**Kick-off memo: outdoor telecom cabinet with an air conditioner in its door**

Mobile operators are putting rack equipment and batteries on sites without a building. They need a floor-standing, weatherproof cabinet, cooled from the site's own −48 V so that cooling goes on through a mains failure. We expect to build 500 a year.

**Contents**
- 20 U of free 19-inch space in one block, for 200 kg of equipment up to 700 mm deep. One 50 kg unit has no rack ears.
- A 48 V, 200 Ah valve-regulated lead-acid battery of 250 kg, ventilated to IEC 62485-2.
- Metered 230/400 V supply, 63 A, fault level up to 6 kA, with surge protection. It feeds the rectifier and six more AC ways.

**Cooling**
- 1.8 kW net at 35 °C inside and outside; 1.2 kW at 55 °C outside.
- No more than 18 A at −48 V.

**Site**
- −15 to +55 °C, rain and dust, IP55.
- Shut and anchored to a concrete slab, it withstands wind of 40 m/s.
- The door opens at least 95° and stays open in a gust of 20 m/s. Its free edge carries 150 N downward.
- Cables arrive from below or across the slab, through two M50 glands.

**Size and handling**
- Within 1.1 m wide, 1.6 m deep and 2.5 m high, door shut, over everything that sticks out.
- Empty mass up to 400 kg, set down by crane.
- Two people can change the cooling unit, so it weighs up to 40 kg. Nobody can unfasten it from outside.
- Technicians work from the front. The back is reached only for yearly cleaning.

**Our shop**
We are a sheet-metal enclosure maker. We have no press tools for large panels and won't buy any at this volume; a small tool is fine where one simple one does the job.

## Design

## What the loads come to

- **Storm, door shut.** 40 m/s gives 1.0 kPa. On a side of 1.2 × 2.23 m, with a factor of 1.3, that is 3.5 kN at 1.1 m height, or 3.9 kN·m. The empty cabinet's 345 kg hold back 1.5 kN·m. The rest, over 0.87 m, lifts two anchors with about 1.4 kN each.
- **Gust on the open door.** 250 Pa × 1.56 m² × 1.2 = 467 N, acting 394 mm from the hinges: 184 N·m.
- **Air.** 450 m³/h carry about 144 W/K, so 1.8 kW cool the cabinet air by 12.5 K.
- **Battery gas.** 0.05 × 24 cells × 8 mA/Ah × 200 Ah / 1000 = 1.9 m³/h. The standard then asks for 54 cm² of opening low down and as much high up.

## Choices that shape the cabinet

| Question | Taken | Set aside |
|---|---|---|
| Cooler's place in the door | 45 mm inside the door's face, 155 mm outside | All inside: rack and body would have to move back 155 mm to keep the gap in front of the equipment, which means more body to weld and insulate |
| Body | Welded tube frame and skins | Bolted panels: a gasket at every seam, and the crane's pull would pass through screws |
| Holding the door open | Steel link whose pin drops into a hooked notch | Gas strut: on the same 66 mm lever it would need 2.8 kN |
| Lock | Two rods with four studs | Rod ends in head and sill: nothing would pull in the 1.9 m of seal between them |
| Battery gas | Two vents, low and high, to be joined by a monitored fan | Extraction fan alone: one more thing that can stop, for 1.9 m³/h |

## Body, rack and battery floor

The body is 900 × 1200 mm. Front and rear uprights stand 808 mm apart, which takes 700 mm equipment. They have 33 U: distribution takes five and a tie behind the top takes two, and of the rest, 24 U lie in one block below the distribution panel.

If 200 kg hang on the eight front brackets alone, each bears 245 N at 110 mm. On a 20 × 15 bar that is 36 MPa. Equipment 700 mm deep also pulls the top ones backward with 267 N each, which adds 29 MPa. A shelf carries the unit without ears; with all 50 kg at the middle of one 40 × 20 × 1.5 beam, the beam sees 89 MPa.

The battery stands on five hat-shaped ribs of 2 mm sheet, with joists under their middle. If only two ribs carry it, evenly along their length, each sees about 35 MPa.

On site the plinth is unbolted again and anchored while open above. The cabinet is then set on it and bolted down from inside. Covered hand holes in the plinth's sides reach the anchors; those in its front and back, which are alike, let in surface cables. The glands screw into steel nuts welded under the floor, as loose ones would have to be held from behind the plinth. Four 24 mm posts pass through both walls of the top rails and take M12 eye bolts; on two posts alone, the lift is 1.7 kN each.

Each vent has 125 cm² of slots, a foam mat and a hood with a 115 cm² mouth. The hood opens downward against the wall, so a water jet must turn and climb.

## A door that carries a machine

Door and cooler weigh about 67 kg. With 150 N at the edge, the moment is 379 N·m; over 1674 mm between the outer hinges, that is 226 N sideways. The gust governs instead.

The stay link is 28 × 8 mm. At its holes, 2.8 kN acting up to 6.1 mm off centre gives 18 + 80 = 98 MPa. The notch in the door's track leans 3°, so a closing gust draws the pin deeper. A leaf spring pushes the pin in.

The seal must run between hinge leaves and stile, which leaves a strip of bare 1.5 mm skin. Straps of 8 mm spread each leaf's load up to that strip, and a 4 mm strap takes the lowest hinge's load on to the stile.

The seal's 13 mm bulb is squeezed by 4 mm. A 20-tooth, module 1 pinion moves both rods 15.7 mm in a quarter turn. Ramped keepers then draw the door in.

## Two air streams, one partition

Apart from its flange and small fittings, the cooler is 745 × 445 × 200 mm. A stepped partition separates cabinet air from outside air. The inner fan draws through a round grille and blows down behind the evaporator. Outside air enters low through louvres, washes compressor and heat sink, and leaves higher up through plain slots, away from the intake.

The condenser must reject the compressor's power as well, so it has two tiers of fins to the evaporator's one: about 7.4 m² against 3.7 m² with their collars. Condensate falls into a tray and drains outside.

Power is 520 W for the compressor, 175 W for the fans and about 20 W in the driver: some 720 W, or 15 A. The driver slows the compressor in great heat to hold that current. Ten M6 bolts, turned only from inside, free the cooler.

## Making 500 a year

| Pieces | Material | Process, and what it asks |
|---|---|---|
| Door | Galvanised S250GD, 1.5 mm | Laser and folding; plain bends |
| Skins, ribs, cooler case | Galvanised DX51D, 1–2.5 mm | Laser and folding; plain bends |
| Cooler hood | The same, 1.2 mm | Turret press: 45 louvres and 150 slots from small tools |
| Frame, door tubes | S235 tube | Sawn square, welded |
| Inlet rings | DC01, 1 mm | Spun; round, even wall |
| Lock rods, pinion, studs | 17-4PH | Laser, hobbing, turning; aged after welding |
| Stay link, pins | 304 | Laser and reaming; turning |
| Hinge brackets | 6061-T6 | Sawn extrusion, notched |
| Rod guides | Acetal | One small mould; drafted walls |
| Drip tray | ABS | Vacuum formed; 5° draft |
| Fins | Aluminium, 0.15 mm | Punched: 384,000 a year justify a die |
| Coils, pipes | Copper | Bent, expanded, brazed |
| Linings | Foil-faced foam, 20 mm | Cut flat |

Compressor, fans, breakers, meter, arrester, terminals, swing handle, door seal, glands and fasteners are bought.

## Order of assembly

1. Weld the body, plug its gland nuts and coat it; bolt it to the plinth; fit the vents.
2. Glue in the wall linings, fit shelf and rack from above, then close with ceiling and roof.
3. Fit distribution, earth bars, lamp, keepers and seal.
4. Build the door with its hinge leaves lined up in a jig, hang it and pin the stay.
5. Build the cooler. The last pipe joints are brazed through the open front and a notch in the case's side, before the plastics near them go in. Leak test and charge it, rivet on fan plate and hood, and run it.
6. Bolt the cooler to the door and wire it.

## Check against the brief

| Target | Verdict |
|---|---|
| 1.1 × 1.6 × 2.5 m | Met: 924 × 1411 × 2233 mm, over eaves, louvres, vent hoods and roof bolts |
| 400 kg; cooler 40 kg | Estimated at 345 and 35 kg; to be weighed. Crane: 1.7 kN a post, where an M12 eye bolt to DIN 580 takes 2.4 kN at 45°; post welds to be load-tested |
| 20 U in one block, 700 deep | Met: 24 U, 808 mm between uprights |
| 200, 50 and 250 kg | Brackets at 65 MPa and shelf beam at 89 hold, as S235 yields at 235; so do floor ribs at 35, as DX51D breaks only above 270; screws and welds to be load-tested |
| Battery ventilation | Area of openings met: 115 cm² at the narrowest, for 54. Spacing missed: on one wall the standard wants 2 m, and they stand 1.69 m apart, so one must move to the opposite wall. A steady flow is missed: the draught can fade, and the fan against this is still to be designed. Flow to be tested |
| 63 A, 6 kA, surge, six AC ways | Met but for the 63 A: 6 kA breakers, 40 kA arrester, seven ways besides the rectifier's. Breakers are rated at 30 °C and carry less in heat; the derating must be worked out and the main breaker chosen by it |
| 1.8 kW at 35 °C; 1.2 kW at 55 °C | Estimated at 2.0 and 1.4 kW; to be tested |
| 18 A | 15 A by estimate; to be tested. In a mains failure the battery's C40 feeds this and 20 A of equipment; whether it carries 35 A in heat belongs to the same derating |
| −15 to +55 °C, IP55 | To be tested; the vents are the doubtful place |
| Wind of 40 m/s | Anchor load worked out; walls and door to be tested |
| Door 95° | Met: 110° |
| Gust of 20 m/s | Link holds: 98 MPa, where 304 yields at 205; track, floor bracket and door skin to be tested |
| 150 N on the edge | Hinge load is small; sag to be tested |
| Two M50 glands; cables from below or across | From below met, straight up through the open plinth. Across the slab not shown: the stiffest cable's least bend radius must be set against the turn described under front service |
| Cooler secure from outside | Met: the ten bolts that hold it turn only from inside, and its outer hood and fan plate have six blind rivets each, where screws could be undone from outside. For a repair behind the hood they are drilled out; the condenser is flushed through the hood's slots. Its dust lies on the inner face, so whether it washes out through the base must be tried |
| Front service | Met for equipment, distribution, cooler and gland nuts; the vent mats are cleaned from behind, as allowed. Missed for anchors, which need the plinth's side covers. Missed for surface cables too, until the stiffest has been tried: from the covered holes in the plinth's front it must be drawn 1.1 m in, and turn up into its gland within 146 mm of the slab. If it can't be drawn in, it needs the rear holes, only 110 mm from the gland; if it can't turn, a higher plinth. The glands must be tightened before the battery goes in, as it stands in front of them. Question to the buyer: may anchors be retightened from the sides? |

**Weak spots**
- The bare skin under the seal sees an estimated 130 MPa in the gust, so this needs a pull test first. DX51D has no guaranteed yield strength; the door is therefore folded from S250GD, whose guaranteed 250 MPa are 1.9 times that stress. It is one more grade to stock.
- Flat fins are simple, but lanced ones would need less power.
- The vents' draught fades when inside and outside are equally warm, and as the mats clog. A fan that can be changed from the front must drive at least 1.9 m³/h through both, and when it fails, a flow switch must hold the rectifier at float charge: at 1 mA/Ah that asks for only 0.24 m³/h, and the battery stays full for the next mains failure. The fan's place, its pressure through clogged mats, its supply and the switch's wiring to the rectifier have still to be worked out.

**Open points: not yet in the model that follows**
- Hold up its release: battery fan with flow switch, the vents' spacing, the breakers' derating, the trial of the front cable holes, the buyer's answer on anchors.

design.py (build123d, millimetres) builds the pieces and their assembly, and ends with product, the parts list, where each made piece names the folder of its shop programs. Part 1 of 6:

FILE: design.py
"""Outdoor telecom cabinet with a 2000 W, 48 V DC air conditioner set through its door."""

import math
from itertools import accumulate

from build123d import *


# ---- Holes for fasteners, by thread
CLEARANCE = {3: 3.4, 4: 4.5, 4.2: 4.5, 4.8: 5.2, 5: 5.5, 6: 6.6, 10: 11, 12: 13.5}
PILOT = {4.2: 3.2, 4.8: 3.8}  # tapping screws
CLINCH_HOLE = {3: 4.2, 4: 7.1, 5: 6.4, 6: 8.7}  # standoffs and nuts
RIVET_HOLE, RIVET_HEAD, RIVET_BULB = 4.2, (8, 1), (6, 3)  # 4 mm blind rivets; diameter and height of head and bulb
STUD_HOLE, LOOSE_HOLE, BOARD_HOLE = 6, 7, 3.2  # M6 clinch stud; M5 or M6 where a piece is set or two patterns meet; M3 in a board

# ---- Body. x from its middle, y from its front face, z from the ground.
T, SKIN_R, SKIN_DIE = 1.5, 2.5, 16  # outer sheet; walls and door are air-bent to SKIN_R, other sheet as a rule to one thickness
WIDTH, DEPTH, BODY_TOP = 900, 1200, 2140
PLINTH_H, PLINTH_T, PLINTH_FLANGE = 100, 2.5, 55
ANCHOR_PLATE, GUSSET_T = (45, 70, 10), 4
PLINTH_BOLTS, GUSSET_PITCH = (840, 880), ANCHOR_PLATE[1] + GUSSET_T  # the cabinet's M10 bolts: spacing across and along
ANCHORS = (PLINTH_BOLTS[0], PLINTH_BOLTS[1] - 2 * GUSSET_PITCH)  # M12, each beside a bolt's gussets
ANCHOR_INSET, ANCHOR_HOLE, ANCHOR_ACCESS = (WIDTH - ANCHORS[0]) / 2, 14, 28  # drill and socket pass through the top flange
HAND_HOLE, HAND_HOLE_R, HAND_HOLES = (160, 66), 12, 560  # two in each side at that spacing, and one before and behind each gland
PLINTH_COVER, PLINTH_COVER_SCREWS = (200, 82), 180
RAIL_SLEEVE_D, RAIL_SLEEVE_WALL, WELD_PLAY = 16, 2.5, 0.25
TUBE, TUBE_WALL, TUBE_R = 40, 1.5, 3  # frame
BASE_RAIL_H, BEARER_H, BASE_WALL, TOP_WALL, FRONT_POST, BEAM_H, SIDE_RAIL_L = 100, 60, 2, 2.5, 100, 20, DEPTH - 10
GUTTER, WALL_LAP, FOAM = 40, 30, 20
BODY_H = BODY_TOP - PLINTH_H
WALL_X = WIDTH / 2 - T  # inner face of the side walls
FRAME_X, CLEAR_W = WALL_X - TUBE / 2, 2 * (WALL_X - TUBE)
FRAME_Y0, FRAME_Y1 = GUTTER + T, DEPTH - T
FRAME_Y, FRAME_D = (FRAME_Y0 + FRAME_Y1) / 2, FRAME_Y1 - FRAME_Y0
POST_Z0, POST_Z1 = PLINTH_H + BASE_RAIL_H, BODY_TOP - TUBE
FLOOR_Z = PLINTH_H + BEARER_H + T
BEARER_PITCH = 470
BEARER_YS = [FRAME_Y0 + TUBE / 2 + k * BEARER_PITCH for k in range(3)]
RIB_Y, RIB_PITCH, RIBS, RIB_W, RIB_H, RIB_FOOT, RIB_T = 185, 191, 5, 70, 15, 15, 2
HAT_W, HAT_GAP, WALL_HAT_L = 40, 4, 800  # stiffeners
WALL_HATS, ROOF_HATS, SHELF_HATS = 520, 340, 180  # their spacing
GLAND_X, GLAND_Y, GLAND_HOLE = 297, 1090, 50.3  # gland hole M50
APRON_H, APRON_D, CABLE_BRIDGE_H = 150, 36, 20
APRON_TOP = POST_Z0 + APRON_H
EAVE, EAVE_Z, EAVE_H, ROOF_TOP, ROOF_SLOPE = 12, 2112, 52, 2222, 95
ROOF_POSTS, ROOF_POST_D, ROOF_POST_L, ROOF_THREAD_L = 920, 24, ROOF_TOP - T - POST_Z1, 28
ROOF_WASHER_D, ROOF_WASHER_T, ROOF_SEAL_D, ROOF_SEAL_NECK, ROOF_SEAL_T, ROOF_SEAL_SQUEEZE = 28, 3.5, 20, 15, 1.6, 0.4
CHAMFER = 0.5
# Battery gas: 24 cells of 300 Ah on boost charge want 2.9 m3/h, or 81 cm2 low and as much high. Each vent in the rear wall has 125 cm2 of slots, 560 of mat
# and 115 at its hood's mouth. That flow loses 0.12 Pa through both, and 0.3 with mats four times as tight; 5 K of warmth draw 0.31
VENT_ZS, VENT_SLOT, VENT_PITCH, VENT_SLOTS = (380, 2070), (40, 6), 9, 54
VENT_W, VENT_H = 500, 60  # the lining's cut-outs
FILTER_BOX_W, FILTER_BOX_H, FILTER_BOX_D, FILTER_BOX_T, FILTER_WEEP, FILTER_WEEP_Y = 520, 160, 26, 1.2, 3, 18
FILTER_WINDOW, FILTER_WINDOW_PITCH, FILTER_WINDOWS = (116, 121), 122, 4
FILTER_RAIL_L, FILTER_RAIL_T, FILTER_RAIL_LEG = 484, 1, 17
VENT_SEAL_Y, VENT_SEAL_W, VENT_SEAL_T, VENT_SEAL_GAP = 8, 10, 3, 2  # free, and as the hood squeezes it
VENT_HOOD_W, VENT_HOOD_H, VENT_HOOD_D, VENT_MOUTH = 524, 190, 56, 22
FILTER_W, FILTER_T = VENT_HOOD_W - 2 * T, 5
VENT_SCREWS = [(12, z) for z in (-55, 55)]  # y, z on each side of the box
CEILING_SKIRT, CEILING_PITCH, CEILING_SPREAD = 16, 350, 400  # its screws' spacing along the sides and across
CEILING_SCREWS = [*[(s * FRAME_X, DEPTH / 2 + k * CEILING_PITCH) for s in (-1, 1) for k in (-1, 0, 1)],
                  *[(s * CEILING_SPREAD / 2, y) for s in (-1, 1) for y in (FRAME_Y0 + TUBE / 2, FRAME_Y1 - TUBE / 2)]]

# ---- Door and its surround. Heights are from the door's middle, but DOOR_Z and those of stay, switch, lamp and earth bars from the ground; x and y as when it is shut.
DOOR_Z, DOOR_W, DOOR_H, DOOR_D, DOOR_GAP = 1108, 806, 1930, 20, 4
DOOR_OPEN, DOOR_WIDEST = 102, 110
RECESS_X, RECESS_Z = DOOR_W / 2 + DOOR_GAP, DOOR_H / 2 + DOOR_GAP
LIP_X, LIP_Z, LIP_Y, LIP_R = 362, 938, 13, 20
BULB_D, BULB_SQUEEZE = 13, 4
STIFF_X, STIFF_Z, STIFF_W, CROSSBAR_H = 280, 842, 30, 10
EDGING_W, EDGING_T = 16, 2
HINGE_X, HINGE_Y, HINGE_PITCH = -394, 8, 558
HINGE_ZS = [(k - 1.5) * HINGE_PITCH for k in range(4)]
HINGE_H, KNUCKLE_H, KNUCKLE_R, HINGE_PIN = 76, 16, 5.5, 6
HINGE_SCREW_X, HINGE_SCREWS, HINGE_THREAD_L, HINGE_NOTCH_Y = 11, 60, 13, 17
HINGE_HOLE = 6  # for M5: each bracket finds its leaf's line before it is tightened
DOUBLER_W, DOUBLER_T = 42, 6
HINGE_BUSH_D, HINGE_BUSH_L, HINGE_BUSH_RIM = 8, 8, (12, 1)
LEAF_W, LEAF_D, LEAF_H, LEAF_CHAMFER = 14, 12, HINGE_H - 2 * (KNUCKLE_H + HINGE_BUSH_RIM[1]) - 0.4, 2
# The seal runs between the leaves and the stile, so the skin is strapped on both sides of its land. A gust of 22 m/s on the open door puts 3.9 kN
# into the lowest hinge, beside the stay; the line of that force crosses the skin in the land, which then bears 160 MPa
SEAL_LAND = (-370.5, -352)
STRAP_X, STRAP_L, STRAP_T, STRAP_RELIEF, HINGE_BEVEL = T + LEAF_W - DOOR_W / 2, 240, 8, 8, 12
STILE_STRAP_L, STILE_STRAP_T = 160, 4
PIN_PLAY, PIN_HEAD_H, GROOVE_W = 0.06, 2, 0.75  # of hinge and stay pins; the grooves take DIN 6799 clips
LOCK_X, LOCK_Z, DISH_W, DISH_TOP, DISH_FOOT = 383, 34, 22, 22, -170
LEVER_Y, LEVER_LIFT, HANDLE_TURN = -11.5, 30, 90
MODULE, PINION_TEETH, BACKLASH, SPINDLE_SQUARE, LOCK_SCREWS = 1, 20, 0.1, 8, 32
BOSS_D, BOSS_THREAD_L, DISH_CLAMP_Z, DISH_CLAMP_L = 9, 10, -90, 22
RACK_COVER_ZS, RACK_COVER_L = [-LOCK_SCREWS / 2, LOCK_SCREWS / 2], LOCK_SCREWS + 12
BOSS_ZS = [*RACK_COVER_ZS, DISH_CLAMP_Z]
PINION_R, TOOTH_PITCH, RACK_GAPS = MODULE * PINION_TEETH / 2, math.pi * MODULE, range(-1, 8)
STROKE = PINION_R * math.radians(HANDLE_TURN)
ROD_Y, ROD_T, ROD_W, ROD_END, RACK_BACK, RACK_COVER_T = 11, 6, 20, 925, 14.4, 1.2
STUD_ZS, GUIDE_ZS, SLEEVE_D, SLEEVE_BORE, PLAY = (346, 788), (483, 877), 9, 6.2, 0.3
STUD_STUB, STUD_COLLAR, STUD_NECK, STUD_HEAD, STUD_COLLAR_H, STUD_HEAD_H = 5.9, 10, 6, 12, 2, 3
BOSS_Y = ROD_Y + ROD_T + 2 * PLAY  # the rack cover lies here
KEEPER_Y, KEEPER_W, KEEPER_T, KEEPER_SCREW_Z, KEEPER_SCREWS = 28, 32, 2.5, 24, 16
KEEPER_STEP, KEEPER_RAMP, KEEPER_DRAW = 10, 8, 4.5
STAY_X, STAY_Y, STAY_Z, STAY_L, STAY_W, STAY_T, STAY_PIN, STAY_WALL = -284, 62, FLOOR_Z + TUBE, 300, 28, 8, 8, 2.5
TRACK_X0, TRACK_X1, TRACK_Y, TRACK_T, TRACK_R, TRACK_D, TRACK_H = -255, 70, 22, 3, 4.5, 55, 21
NOTCH, NOTCH_HOOK = 12, 3  # its depth, and the degrees by which it is undercut
CATCH_Z, CATCH_W, CATCH_T, CATCH_L, CATCH_SCREW_XS = -13, 9, 0.8, 95, (-100, -90)
CATCH_FREE = 14  # degrees that the free leaf is bent further than it sits: 3.7 N on the seated pin, 705 MPa at the slot's end
HINGE_PIN_SIZES = (HINGE_PIN, 9, HINGE_H + 3.2, HINGE_H + 0.2, 5)  # hole, head, length, grip, groove
STAY_PIN_SIZES = (STAY_PIN, 13, STAY_T - CATCH_Z + 5, STAY_T + TRACK_T + PLAY, 6)
SWITCH_X, SWITCH_Z, SWITCH_D, SWITCH_SCREWS, PLUNGER_X, PLUNGER_TRAVEL, PLUNGER_STROKE = 273, 2024, 15.5, (-6, 26), -22, 4, 7
SWITCH_PLATE_W, SWITCH_PLATE_TOP, SWITCH_PLATE_FOOT, SWITCH_PLATE_T, LAMP_LAND = 78, 46, -15, 4, 8
STRIKER_X, STRIKER_Z, STRIKER_Y = 215, 905, 22
STRIKER_FOOT, STRIKER_PAD, STRIKER_H, STRIKER_T = 130, 50, 38, 3
LAMP_X, LAMP_Z, LAMP_L, LAMP_SCREWS = 156, 2029, 100, 112
BOND_X, BOND_Z, LUG_T = -335, 400, 1  # the door's earth lead
PAD, PAD_T = (30, 36), 2  # stud plates
GUIDE_BED, GUIDE_CHEEK, GUIDE_WALL, GUIDE_ROOT, GUIDE_DRAFT = ROD_Y - T - PAD_T - PLAY / 2, 11, 2.5, 0.7, 1
GUIDE_BORE = SLEEVE_D - 0.2
SLEEVE_L = GUIDE_BED + ROD_T + PLAY
EARTH_Y, EARTH_ZS, EARTH_W, EARTH_T = 85, (720, 1820), 25, 6  # one bar for the site's earth, one beside the arrester
EARTH_STUDS, EARTH_PITCH, EARTH_WAYS = 150, 25, 5
EARTH_LUGS = {"riser foot": (0, 1), "riser head": (1, 0), "arrester": (1, 2), "rail": (1, 3)}  # bar and way, from below

# ---- 19 inch rack and distribution unit
U, RACK_US, RACK_HOLES, RACK_OPENING, RACK_PANEL, RACK_SQUARE, RACK_STEP = 44.45, 33, 465.1, 450, 482.6, 9.5, 15.875
RACK_Y0, RACK_Y1, RACK_Z, RACK_MARGIN = FRAME_Y0 + 80, 930, 630, 10
RACK_H = RACK_US * U + 2 * RACK_MARGIN
RACK_Y, RACK_MID = (RACK_Y0 + RACK_Y1) / 2, RACK_Z + RACK_H / 2
UPRIGHT_X, UPRIGHT_T = 298, 2
HEADER_W, HEADER_H, HEADER_D, HEADER_Z = 580, 88, 15, RACK_Z + RACK_MARGIN + (RACK_US - 1) * U
BRACKET_Z, BRACKET_PITCH, BRACKET_H, BRACKET_L = 772, 385, 15, FRAME_X - UPRIGHT_X
BRACKET_D, BRACKET_SCREW_Y, BRACKET_THREAD_L = 20, 12, 14
TIE_PITCH, TIE_HOLE = 12, 5  # holes for cable ties
BRACKET_TIES = [k * TIE_PITCH for k in (2, 3, 7, 8)]
BRACKET_ZS = [BRACKET_Z + k * BRACKET_PITCH for k in range(4)]
SHELF_W, SHELF_SCREWS, SHELF_SCREW_Z = 540, 400, -11
BAG_X, BAG_Y = 80, 480
SHELF_D = RACK_Y1 - RACK_Y0 - 2 * TUBE
SIDE_BAY_H = POST_Z1 - RACK_Z + BEAM_H
SIDE_BAY_Z = POST_Z1 - SIDE_BAY_H / 2
BEAM_SCREW_X = WALL_X - 30
PDU_Z, PDU_H, PDU_W, PANEL_T = RACK_Z + RACK_MARGIN + 26.5 * U, 221.5, 444, 2
ROW_ZS, WINDOW_W, WINDOW_H = (62, -62), 416, 46
RAIL_Y, RAIL_L, RAIL_H, RAIL_SCREWS = 43.5, 430, 7.5, 400  # DIN rail 35 x 7.5; its face lies RAIL_Y behind the rack's
POLE, DEVICE_H, DEVICE_D, NOSE, SHOULDER, FOOT = 17.8, 85, 68, 45, 44, 5.5
MODULE_H, TERMINAL_H, TERMINAL_SHOULDER, MOUTH, MOUTH_L, METER_MOUTH_L = 90, 47.7, 31.5, 8, 14, 18
LINK_W, LINK_T, LINK_L = 7, 3, 68  # copper bars from the meter to the main breaker
LINK_SCREW, LINK_SCREW_L = 5, 16  # the devices' own terminal screws, which run in steel cages inside them
CHASSIS_STUD = 5
WIRE_WAY_Y, WIRE_WAY_D, WIRE_WAY_BORE, CABLE_GRIP = 31, 30, 24, (-185, 46, -4)
TERMINAL_D, COMB_LEVEL, COMB_D, COMB_LAYER = 42, 22, 16, 4.5  # a comb's case is one layer high for each pole
BRIDGE_BACK, BRIDGE_PIN = (5, 4), (5, 3, 22)
COMB_W, COMB_T, COMB_PIN = 5, 1.5, 12  # comb busbar pins for modular breakers
WIRE_TIE_XS = (-20, 80, 180)  # three bridges above one another at each
TOGGLE_AT, TOGGLE_SWING = (0, -8, 70), 60
ARRESTER_W, METER_W, TERMINAL_W, NEUTRAL_W, NEUTRALS, END_STOP_W, ROW_START = 72, 72, 10.2, 12.2, 4, 8, -181
UPPER_ROW = [("stop", END_STOP_W), ("arrester", ARRESTER_W), (4, 4 * POLE), (3, 3 * POLE), *[(2, 2 * POLE)] * 2, *[(1, POLE)] * 5, ("stop", END_STOP_W)]
LOWER_ROW = [("stop", END_STOP_W), ("lamp", POLE), *[("dc", POLE)] * 2, ("battery", POLE), ("meter", METER_W), *[("blue", NEUTRAL_W)] * NEUTRALS,
             *[("grey", TERMINAL_W)] * 3, *[("earth", TERMINAL_W)] * 3, *[("grey", TERMINAL_W)] * 3, ("stop", END_STOP_W)]

# ---- Cooler. x and y as on the door, z from its own underside.
COOLER_Z, COOLER_W, COOLER_H, COOLER_D, COOLER_IN = 842 - DOOR_Z, 445, 745, 200, 45
COOLER_AMPS, COOLER_WATTS = 15, 720  # at its full 2000 W
CASE_T, INNER_T, COVER_D, LID_PLAY = 1.2, 1, 27, 0.5  # cover, hood and fan plate have that play on each side before they are coated
CASE_Z0 = CASE_T + LID_PLAY
CASE_X, CASE_Z1, CASE_Y, CASE_LEG = COOLER_W / 2 - CASE_Z0, COOLER_H - CASE_Z0, COOLER_IN - 3, 20
ROOM_X, ROOM_Z0, ROOM_Z1, ROOM_Y = CASE_X - CASE_T, CASE_Z0 + CASE_T, CASE_Z1 - CASE_T, COOLER_IN - CASE_T
CUTOUT_W, CUTOUT_H, FLANGE_W, FLANGE_H, FLANGE_T = 454, 748, 514, 790, 2.5
GASKET_T, GASKET_GAP, GASKET_STOP_D = 6, 4, 12  # free, and as squeezed down to the spacers in its holes
STOP_GRIP = 0.4  # the foam holds its spacers until the screws are in
MOUNT_X, MOUNT_PITCH = 243, 165
MOUNTS = [(s * MOUNT_X, COOLER_H / 2 + k * MOUNT_PITCH) for s in (-1, 1) for k in range(-2, 3)]
GRILLE_X, GRILLE_Z, GRILLE_D = 108, 617, 128
GRILLE_CELL, GRILLE_PITCH, GRILLE_COUNT = (23, 11.5), (26, 16), (5, 8)
SLOTS_Z, SLOT, SLOT_PITCH, SLOT_COLUMNS, SLOT_ROWS = 353, (27, 7.5), (33, 9.7), 12, 12
BOX_X, BOX_Z, BOX_W, BOX_H, BOX_Y = -104, 618, 108, 150, 26
CLIP_X, CLIP_Z, CABLE_D, CLIP_REACH = -128, 488, 9.5, 13
LOUVRE_L, LOUVRE_W, LOUVRE_H, LOUVRE_PITCH = 100, 14, 7, (106, 18)
LOUVRE_Z, LOUVRE_COUNT = 160, (3, 15)  # the outside air's intake
EXHAUST_Z, EXHAUST_SLOT, EXHAUST_PITCH, EXHAUST_COUNT = 540, (50, 7), (53, 14), (6, 25)
HOOD_Y, HOOD_X, BEVEL_Y, HOOD_LAP = COOLER_IN - COOLER_D + LOUVRE_H, 177, -118, -44
TORCH_BAY = (-54, 235, 430)  # back, foot and top of the sides' notch, where the pipes are brazed; the hood covers it
COVER_SCREWS = [(30, z) for z in (60, 235, 510, 685)]  # y, z on each side
HOOD_RIVETS = [(-82, z) for z in (40, 450, 690)]  # the lowest clears the impeller by 36
PLATE_RIVETS = [(-36, z) for z in (40, 215)]
PARTITION_Y, BAY_Y, STEP_Z = -50, 7, 262  # outer faces of its upper and lower wall, top of its step
LINING_T, LAGGING_T = 5, 6  # foam on the partition and round the suction pipe
SUCTION_GROMMET, INLET_GROMMET = (15, 10.5), (14, 7)  # hole and free bore where the pipes pass the partition
PLATE_Y, LEDGE_Z, PLATE_FOOT = -114, 324, 14  # fan plate, its ledge under the condenser, and its foot
PLATE_X, PLATE_EAR = ROOM_X - LID_PLAY, (-28, 250)  # its ears reach under the partition's step
OUTER_FAN_X, OUTER_FAN_Z, FAN_SCREWS = 100, 135, 58
FAN_BEAM_W, FAN_BEAM_D, FAN_BEAM_T, FAN_BEAM_ENDS = 76, 18, 2, (6, 259)
INNER_FAN, OUTER_FAN = (190, 69, 125), (225, 99, 146)  # diameter, height, throat
CARRIER_W, CARRIER_T, CARRIER_WAIST, CARRIER_POSTS = 176, 2, 100, (160, 160)  # under the inner fan
INNER_RING_L, OUTER_RING_L, RING_FLANGE, RING_R, RING_RIM = 19, 24, 25, 12, 2
COIL_D, COIL_WALL, TUBE_PITCH, PACK_TUBES = 9.52, 0.7, 25.4, 8  # two staggered rows
COLLAR_D = 9.85  # in fins and end plates: the hairpins are laced with play, and then expanded to it
EXPANDED_WALL, BELL_WALL = 0.67, 0.6
ROW_PITCH, PACK_H = TUBE_PITCH * math.sin(math.radians(60)), PACK_TUBES * TUBE_PITCH
FIN_T, FIN_PITCH, FINS, FIN_D, STACKS = 0.15, 1.25, 64, 40, 4  # fins in a pack, and packs end to end on the tubes
STACK_L = FINS * FIN_PITCH
PACK_X, PACK_L, TUBE_END, SOCKET = -150, STACKS * STACK_L, 11, 8
EVAP_Y, EVAP_Z, COND_Y, COND_Z = 12, 286, -113, LEDGE_Z
EVAP_SCREWS = [(x, EVAP_Z + z) for x in (PACK_X + 11, PACK_X + PACK_L - 11) for z in (25, 178)]
COND_SCREWS = [(-208, 640), (-208, 712), (208, 345), (208, 712)]
LINE_D, LINE_R, TAIL_D, SUCTION_R, CAPILLARY_D = 7.94, 16, 11.11, 20, 3
SUCTION_X, LIQUID_X, DISCHARGE_X, STUB_Y, TAIL_Y, LOOP_Y, INLET_Z = -206, -205, -185, -68, -78, -101, 375
DRIER_Z, DRIER_L, DRIER_D = 480, 95, 19
CAPILLARY_R, CAPILLARY_PITCH, CAPILLARY_TURNS, CAPILLARY_Z, CAPILLARY_WALL = 12, 3.5, 11, 420, 0.7
CHARGE_Z, CHARGE_HOLE, PRESSURE_SWITCH_X, PORT_D, BRAZE_GAP = 140, 18, -140, 2.5, 0.05
PUMP_X, PUMP_Y, PUMP_Z, PUMP_D, PUMP_H, PUMP_FEET = -96, -64, 17, 90, 198, 116  # compressor
ACCUMULATOR_X, ACCUMULATOR_Y, SUCTION_Z, DISCHARGE_Z = SUCTION_X + 2 * SUCTION_R, -40, 200, 236
PUMP_PLATE_T, PUMP_PLATE_R = 2, 11
PUMP_SLEEVE, PUMP_WASHER = (6.2, 8, 20), (6.4, 18, 1.6)  # bore, outside, length: the nut is tightened on the sleeve, and the washer is wider than the foot's hole
BUFFER_Z, BUFFER_BORE, BUFFER_T, BUFFER_H = 164, 87, 3, 20  # its bore before it is stretched
FEET = [(PUMP_FEET / 2 * math.cos(a), PUMP_FEET / 2 * math.sin(a)) for a in map(math.radians, (90, 210, 330))]
FOOT_RIVETS = [(PUMP_X + x, PLATE_Y - 8) for x, y in FEET[1:]]
TRAY_W, TRAY_H, TRAY_T, TRAY_R, DRAIN_X, DRAIN_Y = 434, 21, 1.8, 10, -27, -25
TRAY_Y0, TRAY_Y1, TRAY_NOTCH_XS, TRAY_NOTCH_Y = -45, 42.5, (-176, -160), 35  # it reaches past the fins to the cover, but where the wires pass
TRAY_SEAL, TRAY_SEAL_Y = (406, 20, 30), 19  # squeezed to 22 under the fins
DRAIN_D, SPIGOT_D, SPIGOT_BORE, SPIGOT_L, GLUE_BED = 10, 10.3, 7, 24, 0.1  # for hose 10 x 14
BARB_D, BARB_L = 11.5, 8
HOSE_D, WEEP, WEEP_PITCH = 14, (30, 4), 120  # the hose's outside, and the base's drain slots
SINK_X, SINK_Z, SINK_W, SINK_H, SINK_SCREWS = -120, 145, 158, 150, (120, 132)
SINK_BASE, SINK_FIN_T, SINK_FIN_H, SINK_PITCH, SINK_FINS = 6, 2, 12, 12, 14
SINK_GASKET_T, SINK_GAP, SINK_STOP_D = 3, 2, 8  # free, and as squeezed down to the spacers in its holes
SINK_Y = BAY_Y - SINK_GAP
FET_XS, FET_Z, FET_LEGS, FET_TAB, LEG_PITCH = [k * SINK_PITCH for k in range(-1, 5)], -8, 16.5, 2.7, 2.54  # TO-220F on the sink, screwed between its fins
BOARD_T, DRIVER, DRIVER_POSTS, DRIVER_GAP = 1.6, (140, 110), (120, 94), 8
CONTROLLER, CONTROLLER_Z, CONTROLLER_POSTS, CONTROLLER_GAP = (96, 96), 20, (84, 84), 10
LEG_X, LEG_W, LEG_T, LEG_FOOT, LEG_LAP, LEG_SCREWS, LEG_SCREW_Z = -32, 36, 2, 20, 15, 20, 87  # the control box's legs, from its middle
DISPLAY_Z, KEYS_Z, KEY_PITCH, SIGNAL_Z, POWER_X, POWER_Z, POWER_SCREWS, PROBE_X = 46, 22, 18, -8, -10, -48, 44, 34  # in the control box
DISPLAY_WINDOW, SIGNAL_WINDOW, POWER_WINDOW, KEY_HOLE = (51, 20), (44, 14), (31, 18), 5
SIGNAL_PITCH, SIGNAL_H, POWER_PITCH = 5, 20, 10
SMALL_HOLE, MIDDLE_HOLE = 8, 12  # for grommets
CASE_EARTH_STUD = 5  # the largest that clinches in the partition
SENSOR_GROMMET, PHASE_GROMMET, PROBE_D, PROBE_L, PROBE_OFFSET = (-145, 240), (-77, 238), 5, 26, 6.9
CASE_EARTH, MOUNT_W, MOUNT_H, LEAD_Z = (-160, 545), 19, 4.5, 4.5  # earth stud, tie mounts, and where a fan's leads leave its flange
LOOM_X, LOOM_ZS, SEAL_X, SEAL_L = -194, (40, 178), 18, 390  # the wires pass in front of the evaporator, beside its seals
SEAL_W, SEAL_H = 10, 16  # squeezed to 12 on the fins
LOOM_L = LOOM_ZS[1] - LOOM_ZS[0] + 1

# Turns that point a piece's z the named way
UP, DOWN, FRONT, BACK, LEFT, RIGHT = Rot(0, 0, 0), Rot(180, 0, 0), Rot(90, 0, 0), Rot(-90, 0, 0), Rot(0, -90, 0), Rot(0, 90, 0)
ON, UNDER = (Align.CENTER, Align.CENTER, Align.MIN), (Align.CENTER, Align.CENTER, Align.MAX)
SIDES = (-1, 1)

TIE_MOUNTS = [  # in the cooler: place, the way it faces, its turn
    ((-6, PARTITION_Y + INNER_T, GRILLE_Z), BACK, 90),  # inner fan
    ((-185, PARTITION_Y + INNER_T, 455), BACK, 0),  # coil probe
    *[((x, BAY_Y + INNER_T, OUTER_FAN_Z), BACK, 90) for x in (25, -20)],  # outer fan
    ((-168, PARTITION_Y, 285), FRONT, 0),  # outer sensors
    *[((-ROOM_X, y, 560), RIGHT, 90) for y in (0, -28)],  # board link, coil probe
    ((-208, BAY_Y + INNER_T, 220), BACK, 0),  # board link
    ((SENSOR_GROMMET[0], -30, STEP_Z - INNER_T), DOWN, 0),  # outer sensors
    ((-148, PARTITION_Y + INNER_T, 520), BACK, 90),  # driver's supply
]


# ---------------------------------------------------------------- Shared features

def at_x(x):
    """Sketch in y and z; extrudes toward +x."""
    return Plane.YZ.offset(x)


def at_y(y):
    """Sketch in x and z; extrudes toward -y."""
    return Plane.XZ.offset(-y)


def at_z(z):
    return Plane.XY.offset(z)


def span(u0, u1, v0, v1):
    """A rectangle by its edges."""
    with BuildSketch() as rectangle:
        with Locations(((u0 + u1) / 2, (v0 + v1) / 2)):
            Rectangle(abs(u1 - u0), abs(v1 - v0))
    return rectangle.sketch


def circles(places, d):
    with BuildSketch() as holes:
        with Locations(*places):
            Circle(d / 2)
    return holes.sketch


def rounded_outline(corners):
    """A polygon from x, y and the radius of each corner."""
    with BuildSketch() as outline:
        Polygon(*[corner[:2] for corner in corners], align=None)
        for x, y, r in corners:
            fillet(outline.vertices().sort_by_distance((x, y))[0], r)
    return outline.sketch


def bent_line(points, radii):
    """A line through the points, each corner bent to its radius."""
    points = [Vector(p) for p in points]
    with BuildLine() as line:
        start = points[0]
        for a, b, c, r in zip(points, points[1:], points[2:], radii):
            into, out = (b - a).normalized(), (c - b).normalized()
            half = math.radians(into.get_angle(out)) / 2
            first, last = b - into * r * math.tan(half), b + out * r * math.tan(half)
            if (first - start).length > 1e-6:
                Line(start, first)
            ThreePointArc(first, b + (out - into).normalized() * r * (1 / math.cos(half) - 1), last)
            start = last
        Line(start, points[-1])
    return line.wire()


def folded(points, t, r=None):
    """Section of folded sheet: the points run along one face, with the metal on their left."""
    points = [Vector(p) for p in points]
    ways = [(b - a).normalized() for a, b in zip(points, points[1:])]
    lefts = [Vector(-w.Y, w.X) for w in ways]
    other = [p + (a + b) * (t / (1 + a.dot(b))) for p, a, b in zip(points, lefts[:1] + lefts, lefts + lefts[-1:])]
    outside = [a.cross(b).Z > 0 for a, b in zip(ways, ways[1:])]
    with BuildSketch() as section:
        with BuildLine():
            add(bent_line(points, [(r or t) + t * o for o in outside]))
            add(bent_line(other, [(r or t) + t * (not o) for o in outside]))
            Line(points[0], other[0])
            Line(points[-1], other[-1])
        make_face()
    return section.sketch


def pan(w, h, depth, t, r=None):
    """A sheet with four edges folded up; its outer face lies on z = 0, and the flanges meet at the corners."""
    zone = t + (r or t)
    with BuildPart() as sheet:
        for plane, across, along in ((Plane.XZ, w / 2, h / 2), (Plane.YZ, h / 2, w / 2)):
            extrude(plane * folded([(-across, depth), (-across, 0), (across, 0), (across, depth)], t, r), along - zone, both=True)
            for s in SIDES:
                extrude(plane * span(s * across, s * (across - t), zone + t, depth), along - t - 0.2, both=True)
    return sheet.part


def tube(plane, w, h, length, wall=TUBE_WALL):
    """Rectangular steel tube about the origin, square to the plane."""
    with BuildPart() as stock:
        with BuildSketch(plane):
            RectangleRounded(w, h, TUBE_R)
            RectangleRounded(w - 2 * wall, h - 2 * wall, TUBE_R - wall, mode=Mode.SUBTRACT)
        extrude(amount=length / 2, both=True)
    return stock.part


def pipe(points, d, r, wall=COIL_WALL):
    """Round tube bent through the points."""
    with BuildPart() as bent:
        with BuildSketch(Plane(points[0], z_dir=Vector(points[1]) - Vector(points[0]))):
            Circle(d / 2)
            Circle(d / 2 - wall, mode=Mode.SUBTRACT)
        sweep(path=bent_line(points, [r] * len(points)))
    return bent.part


def turned(profile):
    """A solid of revolution about z from (radius, z) points."""
    with BuildPart() as solid:
        with BuildSketch(Plane.XZ):
            Polygon(*profile, align=None)
        revolve(axis=Axis.Z)
    return solid.part


# ---------------------------------------------------------------- Plinth and frame

def plinth_section():
    return folded([(PLINTH_FLANGE, PLINTH_H), (0, PLINTH_H), (0, 0), (PLINTH_FLANGE, 0)], PLINTH_T)


def hand_holes(spacing):
    """Two openings in a channel's web, each between the M5 holes for its cover."""
    with BuildSketch() as holes:
        with Locations((0, PLINTH_H / 2)), GridLocations(spacing, 0, 2, 1):
            RectangleRounded(*HAND_HOLE, HAND_HOLE_R)
            with GridLocations(PLINTH_COVER_SCREWS, 0, 2, 1):
                Circle(5 / 2)
    return holes.sketch


def make_plinth_end():
    """Front and back are alike; cables laid on the ground come in here, in line with their glands"""
    with BuildPart() as channel:
        extrude(Plane.YZ * plinth_section(), WIDTH / 2, both=True)
        extrude(at_y(PLINTH_T) * hand_holes(2 * GLAND_X), PLINTH_T, mode=Mode.SUBTRACT)
    return channel.part


def make_plinth_side():
    """A spanner reaches the anchors' nuts through its hand holes."""
    with BuildPart() as channel:
        extrude(Plane.XZ * plinth_section(), DEPTH / 2 - PLINTH_FLANGE, both=True)
        extrude(Plane.XZ * span(0, PLINTH_T, 2 * PLINTH_T, PLINTH_H - 2 * PLINTH_T), DEPTH / 2 - PLINTH_T, both=True)  # the web runs on into the end channels
        for z, (_, spacing), d in ((PLINTH_T, ANCHORS, ANCHOR_HOLE), (PLINTH_H, ANCHORS, ANCHOR_ACCESS), (PLINTH_H, PLINTH_BOLTS, CLEARANCE[10])):
            extrude(at_z(z) * circles([(ANCHOR_INSET, s * spacing / 2) for s in SIDES], d), -PLINTH_T, mode=Mode.SUBTRACT)
        extrude(Plane.YZ * hand_holes(HAND_HOLES), PLINTH_T, mode=Mode.SUBTRACT)
    return channel.part


def make_plinth_cover():
    """Shuts a hand hole; where a conduit comes in, the site punches it to suit"""
    with BuildPart() as cover:
        with BuildSketch():
            RectangleRounded(*PLINTH_COVER, 5)
            with GridLocations(PLINTH_COVER_SCREWS, 0, 2, 1):
                Circle(CLEARANCE[5] / 2, mode=Mode.SUBTRACT)
        extrude(amount=T)
    return cover.part


def make_plinth_gusset():
    """One on each side of a nut plate; with the web they lead the wind's lift down to the anchor plate"""
    with BuildPart() as gusset:
        with BuildSketch(Plane.XZ) as outline:
            add(span(PLINTH_T, PLINTH_FLANGE, PLINTH_T, PLINTH_H - PLINTH_T))
            chamfer(outline.vertices().group_by(Axis.X)[0], 2 * PLINTH_T)
        extrude(amount=GUSSET_T / 2, both=True)
    return gusset.part


def plinth_plate(hole):
    with BuildPart() as plate:
        Box(*ANCHOR_PLATE, align=ON)
        Hole(hole / 2)
    return plate.part


def make_anchor_plate():
    """The plinth is anchored while it is open above; the cabinet is then set on it and bolted from inside"""
    return plinth_plate(ANCHOR_HOLE)


def make_nut_plate():
    return plinth_plate(10)  # M10


def make_side_base_rail():
    """The right one."""
    with BuildPart() as rail:
        add(tube(Plane.XZ, TUBE, BASE_RAIL_H, SIDE_RAIL_L, BASE_WALL))
        with Locations((PLINTH_BOLTS[0] / 2 - FRAME_X, 0)), GridLocations(0, PLINTH_BOLTS[1], 1, 2):
            Hole((RAIL_SLEEVE_D + WELD_PLAY) / 2)
    return rail.part


def make_rail_sleeve():
    """Welded through the base rail and dressed flush, so that the bolt doesn't crush the rail"""
    with BuildPart() as sleeve:
        Cylinder(RAIL_SLEEVE_D / 2, BASE_RAIL_H, align=ON)
        Hole(RAIL_SLEEVE_D / 2 - RAIL_SLEEVE_WALL)
    return sleeve.part


def make_rear_base_rail():
    return tube(Plane.YZ, TUBE, BASE_RAIL_H, CLEAR_W, BASE_WALL)


def make_floor_bearer():
    return tube(Plane.YZ, TUBE, BEARER_H, CLEAR_W, BASE_WALL)


def make_floor_joist():
    """Between two bearers, under the middle of the ribs"""
    return tube(Plane.XZ, TUBE, BEARER_H, BEARER_PITCH - TUBE, BASE_WALL)


def make_front_post():
    return tube(Plane.XY, TUBE, FRONT_POST, POST_Z1 - POST_Z0)


def make_post():
    return tube(Plane.XY, TUBE, TUBE, POST_Z1 - POST_Z0)


def make_side_top_rail():
    """The roof posts, by which the cabinet is hoisted, pass through it and are welded to both its walls."""
    with BuildPart() as rail:
        add(tube(Plane.XZ, TUBE, TUBE, SIDE_RAIL_L, TOP_WALL))
        extrude(at_z(TUBE / 2) * circles([(0, y - DEPTH / 2) for x, y in CEILING_SCREWS if x == FRAME_X], 5), -TOP_WALL, mode=Mode.SUBTRACT)  # M5
        with GridLocations(0, ROOF_POSTS, 1, 2):
            Hole((ROOF_POST_D + WELD_PLAY) / 2)
    return rail.part


def make_cross_top_rail():
    with BuildPart() as rail:
        add(tube(Plane.YZ, TUBE, TUBE, CLEAR_W, TOP_WALL))
        extrude(at_z(TUBE / 2) * circles([(x, 0) for x, y in CEILING_SCREWS if y < RACK_Y0], 5), -TOP_WALL, mode=Mode.SUBTRACT)  # M5
    return rail.part


def make_shelf_rail():
    with BuildPart() as rail:
        add(tube(Plane.XZ, TUBE, BEAM_H, RACK_Y1 - RACK_Y0))
        extrude(at_z(BEAM_H / 2) * circles([(BEAM_SCREW_X - FRAME_X, s * (SHELF_D + TUBE) / 2) for s in SIDES], PILOT[4.8]), -TUBE_WALL, mode=Mode.SUBTRACT)
    return rail.part


# ---------------------------------------------------------------- Skin

def make_floor():
    with BuildPart() as floor:
        with BuildSketch():
            add(span(-CLEAR_W / 2, CLEAR_W / 2, 0, FRAME_D - TUBE))
            add(circles([(s * GLAND_X, GLAND_Y - FRAME_Y0) for s in SIDES], GLAND_HOLE), mode=Mode.SUBTRACT)
        extrude(amount=T)
    return floor.part


def hat(w, length, t=T):
    """A hat section along x, its feet on z = 0."""
    web, foot = w / 2 - t, w / 2 + RIB_FOOT
    with BuildPart() as rib:
        extrude(Plane.YZ * folded([(-foot, 0), (-web, 0), (-web, RIB_H - t), (web, RIB_H - t), (web, 0), (foot, 0)], t), length / 2, both=True)
    return rib.part


def make_floor_rib():
    """Batteries stand on it."""
    return hat(RIB_W, CLEAR_W, RIB_T)


def make_wall_stiffener():
    """Runs from post to post behind the lining"""
    return hat(HAT_W, WALL_HAT_L)


def make_roof_stiffener():
    return hat(HAT_W, WIDTH + 2 * (EAVE - HAT_GAP))


def make_rear_apron():
    """Stands on the rear base rail and keeps batteries and cables off the lining; about its top edge at the wall."""
    with BuildPart() as apron:
        extrude(Plane.YZ * folded([(0, 0), (-APRON_D, 0), (-APRON_D, -APRON_H)], T), CLEAR_W / 2, both=True)
    return apron.part


def make_cable_bridge():
    """The site's cables are tied to it above their gland."""
    return hat(HAT_W, CABLE_BRIDGE_H)


def make_side_wall():
    with BuildPart() as wall:
        extrude(folded([(-WALL_LAP, T), (0, T), (0, DEPTH - WALL_LAP)], T, SKIN_R), BODY_H / 2, both=True)
    return wall.part


def make_rear_wall():
    with BuildPart() as wall:
        extrude(folded([(WIDTH / 2, -WALL_LAP), (WIDTH / 2, 0), (-WIDTH / 2, 0), (-WIDTH / 2, -WALL_LAP)], T, SKIN_R), BODY_H / 2, both=True)
        with BuildSketch(Plane.XZ):
            with Locations(*[(0, z - PLINTH_H - BODY_H / 2) for z in VENT_ZS]), GridLocations(VENT_PITCH, 0, VENT_SLOTS, 1):
                SlotOverall(*VENT_SLOT, rotation=90)
        extrude(amount=T, mode=Mode.SUBTRACT)
    return wall.part


def make_filter_box():
    """Seal welded over the wall's slots, which lie at its top; water that passes the mat falls to its floor and weeps out. The wall is at y = 0"""
    with BuildPart() as box:
        with Locations(Pos(0, FILTER_BOX_D) * FRONT):
            add(pan(FILTER_BOX_W, FILTER_BOX_H, FILTER_BOX_D, FILTER_BOX_T))
        with BuildSketch(at_y(FILTER_BOX_D)):
            with GridLocations(FILTER_WINDOW_PITCH, 0, FILTER_WINDOWS, 1):
                RectangleRounded(*FILTER_WINDOW, 4)
        extrude(amount=FILTER_BOX_T, mode=Mode.SUBTRACT)
        extrude(at_z(-FILTER_BOX_H / 2) * circles([(s * VENT_W / 2, FILTER_WEEP_Y) for s in SIDES], FILTER_WEEP), FILTER_BOX_T, mode=Mode.SUBTRACT)
        extrude(Plane.YZ * circles(VENT_SCREWS, CLINCH_HOLE[5]), FILTER_BOX_W / 2, both=True, mode=Mode.SUBTRACT)
    return box.part


def make_filter_rail():
    """An angle, spot welded above and below the box; the mat slides in behind its lip"""
    with BuildPart() as rail:
        extrude(Plane.YZ * folded([(-FILTER_RAIL_LEG, 0), (0, 0), (0, -FILTER_RAIL_LEG)], FILTER_RAIL_T), FILTER_RAIL_L / 2, both=True)
    return rail.part


def make_vent_filter():
    """Washable mat of reticulated foam, 30 pores an inch, against dust and insects; it is changed from outside"""
    with BuildPart() as mat:
        Box(FILTER_W, FILTER_BOX_H, FILTER_T, align=ON)
    return mat.part


def make_vent_seal():
    """On top of the box; it keeps what runs down the wall from getting under the hood"""
    with BuildPart() as strip:
        Box(FILTER_W, VENT_SEAL_W, VENT_SEAL_T, align=ON)
    return strip.part


def make_vent_hood():
    """Its only mouth lies against the wall, under the box's floor: a jet turns twice and climbs before it meets the mat"""
    top = FILTER_BOX_H / 2 + VENT_SEAL_GAP + T
    with BuildPart() as hood:
        with Locations(Pos(0, VENT_HOOD_D, top - VENT_HOOD_H / 2) * FRONT):
            add(pan(VENT_HOOD_W, VENT_HOOD_H, VENT_HOOD_D - VENT_SEAL_GAP, T))  # its rim clears the box's weld
        extrude(at_z(top - VENT_HOOD_H) * span(T - VENT_HOOD_W / 2, VENT_HOOD_W / 2 - T, 0, VENT_MOUTH), T, mode=Mode.SUBTRACT)
        extrude(Plane.YZ * circles(VENT_SCREWS, CLEARANCE[5]), VENT_HOOD_W / 2, both=True, mode=Mode.SUBTRACT)
    return hood.part


def surround(lip, recess, edge, ends):
    """One side of the door's surround, along z about the door's middle: front face, recess wall and mitred gutter floor. lip, recess: half sizes across and along."""
    corner = (lip[0] - LIP_R - T, lip[1] - LIP_R - T)
    wall, half = recess[0], recess[1] - SKIN_R
    with BuildPart() as side:
        extrude(folded([(corner[0], GUTTER), (wall, GUTTER), (wall, 0), (edge, 0)], T, SKIN_R), half, both=True)
        extrude(at_z(ends[0]) * folded([(wall, GUTTER - SKIN_R), (wall, 0), (edge, 0)], T, SKIN_R), ends[1] - ends[0], dir=(0, 0, 1))
        with BuildSketch(at_y(GUTTER + T)):
            Polygon(corner, (wall - SKIN_R, half), (corner[0], half), align=None)
            mirror(about=Plane.XZ)
        extrude(amount=T, dir=(0, -1, 0), mode=Mode.SUBTRACT)
        with BuildSketch(at_y(GUTTER + T)):
            RectangleRounded(2 * lip[0], 2 * lip[1], LIP_R + T)
        extrude(amount=T, mode=Mode.SUBTRACT)
    return side.part


def jamb(holes, d):
    with BuildPart() as side:
        add(surround((LIP_X, LIP_Z), (RECESS_X, RECESS_Z), WIDTH / 2, (PLINTH_H - DOOR_Z, BODY_TOP - DOOR_Z)))
        extrude(at_y(GUTTER + T) * circles(holes, d), T, mode=Mode.SUBTRACT)
    return side.part


def keeper_holes():
    return [(LOCK_X + a * KEEPER_SCREWS / 2, s * (z + KEEPER_SCREW_Z)) for s in SIDES for z in STUD_ZS for a in SIDES]


def hinge_holes():
    return [(HINGE_X + HINGE_SCREW_X, z + s * HINGE_SCREWS / 2) for z in HINGE_ZS for s in SIDES]


def make_lock_jamb():
    return jamb(keeper_holes(), CLINCH_HOLE[5])


def make_hinge_jamb():
    with BuildPart() as side:
        add(jamb([(-x, z) for x, z in hinge_holes()], HINGE_HOLE))
        mirror(about=Plane.YZ, mode=Mode.REPLACE)
    return side.part


def make_head():
    return surround((LIP_Z, LIP_X), (RECESS_Z, RECESS_X), BODY_TOP - DOOR_Z, (-RECESS_X, RECESS_X))


def make_sill():
    return surround((LIP_Z, LIP_X), (RECESS_Z, RECESS_X), DOOR_Z - PLINTH_H, (-RECESS_X, RECESS_X))


def make_door_lip():
    with BuildPart() as half:
        extrude(Plane.XZ * folded([(0, -LIP_Z), (LIP_X, -LIP_Z), (LIP_X, LIP_Z), (0, LIP_Z)], T, LIP_R), GUTTER + T - LIP_Y, dir=(0, 1, 0))
    return half.part


def make_door_seal():
    """Edge clip with a sponge bulb, joined to a ring; the lip's edge is at y = 0."""
    with BuildSketch(Plane.XZ) as ring:
        RectangleRounded(2 * LIP_X - T, 2 * LIP_Z - T, LIP_R + T / 2)
    with BuildPart() as seal:
        with BuildSketch():
            with Locations((LIP_X - T / 2, 0)):
                add(span(-4, 4, -4, 11))
                add(span(-T / 2, T / 2, 0, 11), mode=Mode.SUBTRACT)
                add(circles([(0, T - BULB_SQUEEZE + BULB_D / 2 - LIP_Y)], BULB_D))
        sweep(path=ring.sketch.wire())
    return seal.part


def roof_posts():
    return [(a * FRAME_X, b * ROOF_POSTS / 2) for a in SIDES for b in SIDES]


def make_ceiling():
    """A lid over the walls, under the roof"""
    with BuildPart() as lid:
        with Locations(Pos(0, 0, T) * DOWN):
            add(pan(WIDTH + 4 * T, DEPTH + 4 * T, CEILING_SKIRT, T))
        extrude(circles(roof_posts(), ROOF_POST_D + 6), T, mode=Mode.SUBTRACT)
        extrude(circles([(x, y - DEPTH / 2) for x, y in CEILING_SCREWS], CLEARANCE[5]), T, mode=Mode.SUBTRACT)
    return lid.part


def make_roof_post():
    with BuildPart() as post:
        Cylinder(ROOF_POST_D / 2, ROOF_POST_L, align=UNDER)
        Hole(6, ROOF_THREAD_L)  # M12, for the roof's bolt or an eye bolt
    return post.part


def roof_line(inset):
    half, top = DEPTH / 2 + EAVE, ROOF_TOP - EAVE_Z
    rise = math.atan2(top - EAVE_H, ROOF_SLOPE)
    rear = [(half - inset, 0), (half - inset, EAVE_H - inset * math.tan(math.pi / 4 - rise / 2)), (half - ROOF_SLOPE - inset * math.tan(rise / 2), top - inset)]
    return rear + [(-y, z) for y, z in reversed(rear)]


def make_roof():
    with BuildPart() as roof:
        extrude(Plane.YZ * folded(roof_line(0), T), WIDTH / 2 + EAVE, both=True)
        extrude(at_z(ROOF_TOP - EAVE_Z) * circles(roof_posts(), CLEARANCE[12]), -T, mode=Mode.SUBTRACT)
    return roof.part


def make_roof_washer():
    """The steel ring of a bonded seal; the bolt is tightened against it"""
    neck, recess, r = ROOF_SEAL_NECK / 2, ROOF_SEAL_D / 2 + 1, ROOF_WASHER_D / 2
    return turned([(neck, ROOF_SEAL_T), (recess, ROOF_SEAL_T), (recess, 0), (r, 0), (r, ROOF_WASHER_T), (neck, ROOF_WASHER_T)])


def make_roof_seal():
    """Its rubber closes on the roof, the shank and the head, so the post's thread stays dry"""
    neck, r, foot, top = ROOF_SEAL_NECK / 2, ROOF_SEAL_D / 2, -ROOF_SEAL_SQUEEZE, ROOF_WASHER_T + ROOF_SEAL_SQUEEZE
    return turned([(6, foot), (r, foot), (r, ROOF_SEAL_T), (neck, ROOF_SEAL_T), (neck, top), (6, top)])


def make_roof_gable():
    with BuildPart() as gable:
        with BuildSketch(Plane.YZ) as outline:
            Polygon(*roof_line(T), align=None)
            fillet(outline.vertices(), T)
        extrude(amount=T / 2, both=True)
    return gable.part


def lining(w, h, *notches):
    """Foil-faced foam, flat on z = 0; each notch, as its middle, depth and height, is cut from both sides."""
    with BuildPart() as foam:
        with BuildSketch():
            Rectangle(w, h)
            for y, depth, height in notches:
                with Locations((-w / 2, y), (w / 2, y)):
                    Rectangle(2 * depth, height, mode=Mode.SUBTRACT)
        extrude(amount=FOAM)
    return foam.part

def make_upper_side_lining():
    return lining(RACK_Y1 - RACK_Y0, SIDE_BAY_H, (-SIDE_BAY_H / 2, TUBE, 2 * BEAM_H), *[(z - SIDE_BAY_Z, BRACKET_D, BRACKET_H + 1) for z in BRACKET_ZS])


def make_lower_side_lining():
    return lining(RACK_Y1 - RACK_Y0, RACK_Z - 2 * BEAM_H - POST_Z0)


def make_corner_lining():
    return lining(FRAME_Y1 - RACK_Y1 - 2 * TUBE, POST_Z1 - POST_Z0)


def make_rear_lining():
    with BuildPart() as foam:
        add(lining(CLEAR_W, POST_Z1 - APRON_TOP))
        with Locations(*[(0, z - (POST_Z1 + APRON_TOP) / 2) for z in VENT_ZS]):
            Box(VENT_W, VENT_H, FOAM, align=ON, mode=Mode.SUBTRACT)
    return foam.part


def make_ceiling_lining():
    return lining(CLEAR_W - 2, FRAME_D - 2 * TUBE - 2)


def make_cable_gland():
    """M50, with its dome nut and a blanking plug."""
    with BuildPart() as gland:
        add(turned([(18, -15), (25, -15), (25, 0), (30, 0), (30, 1), (26, 1), (26, 17), (29, 17), (29, 48), (18, 48), (18, 44), (0, 44), (0, 20), (18, 20)]))
        fillet(gland.edges().filter_by(GeomType.CIRCLE).group_by(Axis.Z)[-1].sort_by(SortBy.RADIUS)[-1], 10)
        for z, h in ((1, 10.5), (17, 15)):
            with BuildSketch(at_z(z)):
                RegularPolygon(30, 6, major_radius=False)
                Circle(20, mode=Mode.SUBTRACT)
            extrude(amount=h)
    return gland.part


# ---------------------------------------------------------------- Rack

def make_rack_beam():
    with BuildPart() as beam:
        add(tube(Plane.YZ, TUBE, BEAM_H, 2 * (WALL_X - FOAM) - 1))
        with Locations(*[(s * BEAM_SCREW_X, 0, BEAM_H / 2) for s in SIDES]):
            Hole(CLEARANCE[4.8] / 2)
            Hole(5.5, TUBE_WALL)  # lets the screw's head through
        extrude(at_y(TUBE / 2) * circles([(s * SHELF_SCREWS / 2, SHELF_SCREW_Z + BEAM_H / 2) for s in SIDES], PILOT[4.8]), TUBE_WALL, mode=Mode.SUBTRACT)
    return beam.part


def make_shelf():
    with BuildPart() as shelf:
        with Locations(DOWN):
            add(pan(SHELF_W, SHELF_D, BEAM_H, T))
        extrude(Plane.XZ * circles([(s * SHELF_SCREWS / 2, SHELF_SCREW_Z) for s in SIDES], CLEARANCE[4.8]), SHELF_D / 2, both=True, mode=Mode.SUBTRACT)
    return shelf.part


def make_shelf_stiffener():
    return hat(HAT_W, SHELF_D - 2 * HAT_GAP)


def make_rack_upright():
    """19 inch rack: three squares a U, about the column's middle."""
    side = UPRIGHT_X - RACK_HOLES / 2
    with BuildPart() as upright:
        extrude(folded([((RACK_OPENING - RACK_HOLES) / 2, 0), (side, 0), (side, TUBE)], UPRIGHT_T), RACK_H / 2, both=True)
        with BuildSketch(at_y(UPRIGHT_T)):
            with GridLocations(0, U, 1, RACK_US), GridLocations(0, RACK_STEP, 1, 3):
                Rectangle(RACK_SQUARE, RACK_SQUARE)
        extrude(amount=UPRIGHT_T, mode=Mode.SUBTRACT)
        fixings = [(BRACKET_SCREW_Y, s * (z - RACK_MID)) for z in BRACKET_ZS for s in SIDES]  # it fits either way up
        extrude(at_x(side) * circles(fixings, LOOSE_HOLE), -UPRIGHT_T, mode=Mode.SUBTRACT)
    return upright.part


def make_rack_header():
    """A channel that ties two uprights behind their top two U."""
    top = HEADER_H / 2
    with BuildPart() as header:
        extrude(Plane.YZ * folded([(HEADER_D, top), (0, top), (0, -top), (HEADER_D, -top)], T), HEADER_W / 2, both=True)
    return header.part


def make_rack_bracket():
    """A bar welded to a post; the upright is screwed to its end at x = 0."""
    with BuildPart() as bracket:
        Box(BRACKET_L, BRACKET_D, BRACKET_H, align=(Align.MIN, Align.MIN, Align.CENTER))
        extrude(Plane.YZ * circles([(BRACKET_SCREW_Y, 0)], 6), BRACKET_THREAD_L, mode=Mode.SUBTRACT)  # M6
        extrude(at_y(BRACKET_D) * circles([(x, 0) for x in BRACKET_TIES], TIE_HOLE), BRACKET_D, mode=Mode.SUBTRACT)
    return bracket.part


def make_accessory_bag():
    with BuildPart() as bag:
        with BuildSketch() as outline:
            Polygon((-35, -130), (50, -170), (38, 20), (-25, 150), (-55, 120), align=None)
            fillet(outline.vertices(), 20)
        extrude(amount=30)
        fillet(bag.edges().group_by(Axis.Z)[-1], 16)
    return bag.part


# ---------------------------------------------------------------- Distribution, lamp, switch, earth

def panel_holes():
    return [(a * RACK_HOLES / 2, b * 2 * U) for a in SIDES for b in SIDES]


def chassis_studs():
    """They rest in the rack's squares and hold the chassis while the panel is off; their heads are flush, under the panel"""
    return [(a * RACK_HOLES / 2, b * U - (RACK_SQUARE - CHASSIS_STUD) / 2) for a in SIDES for b in SIDES]


def rail_holes():
    return [(s * RAIL_SCREWS / 2, z) for z in ROW_ZS for s in SIDES]
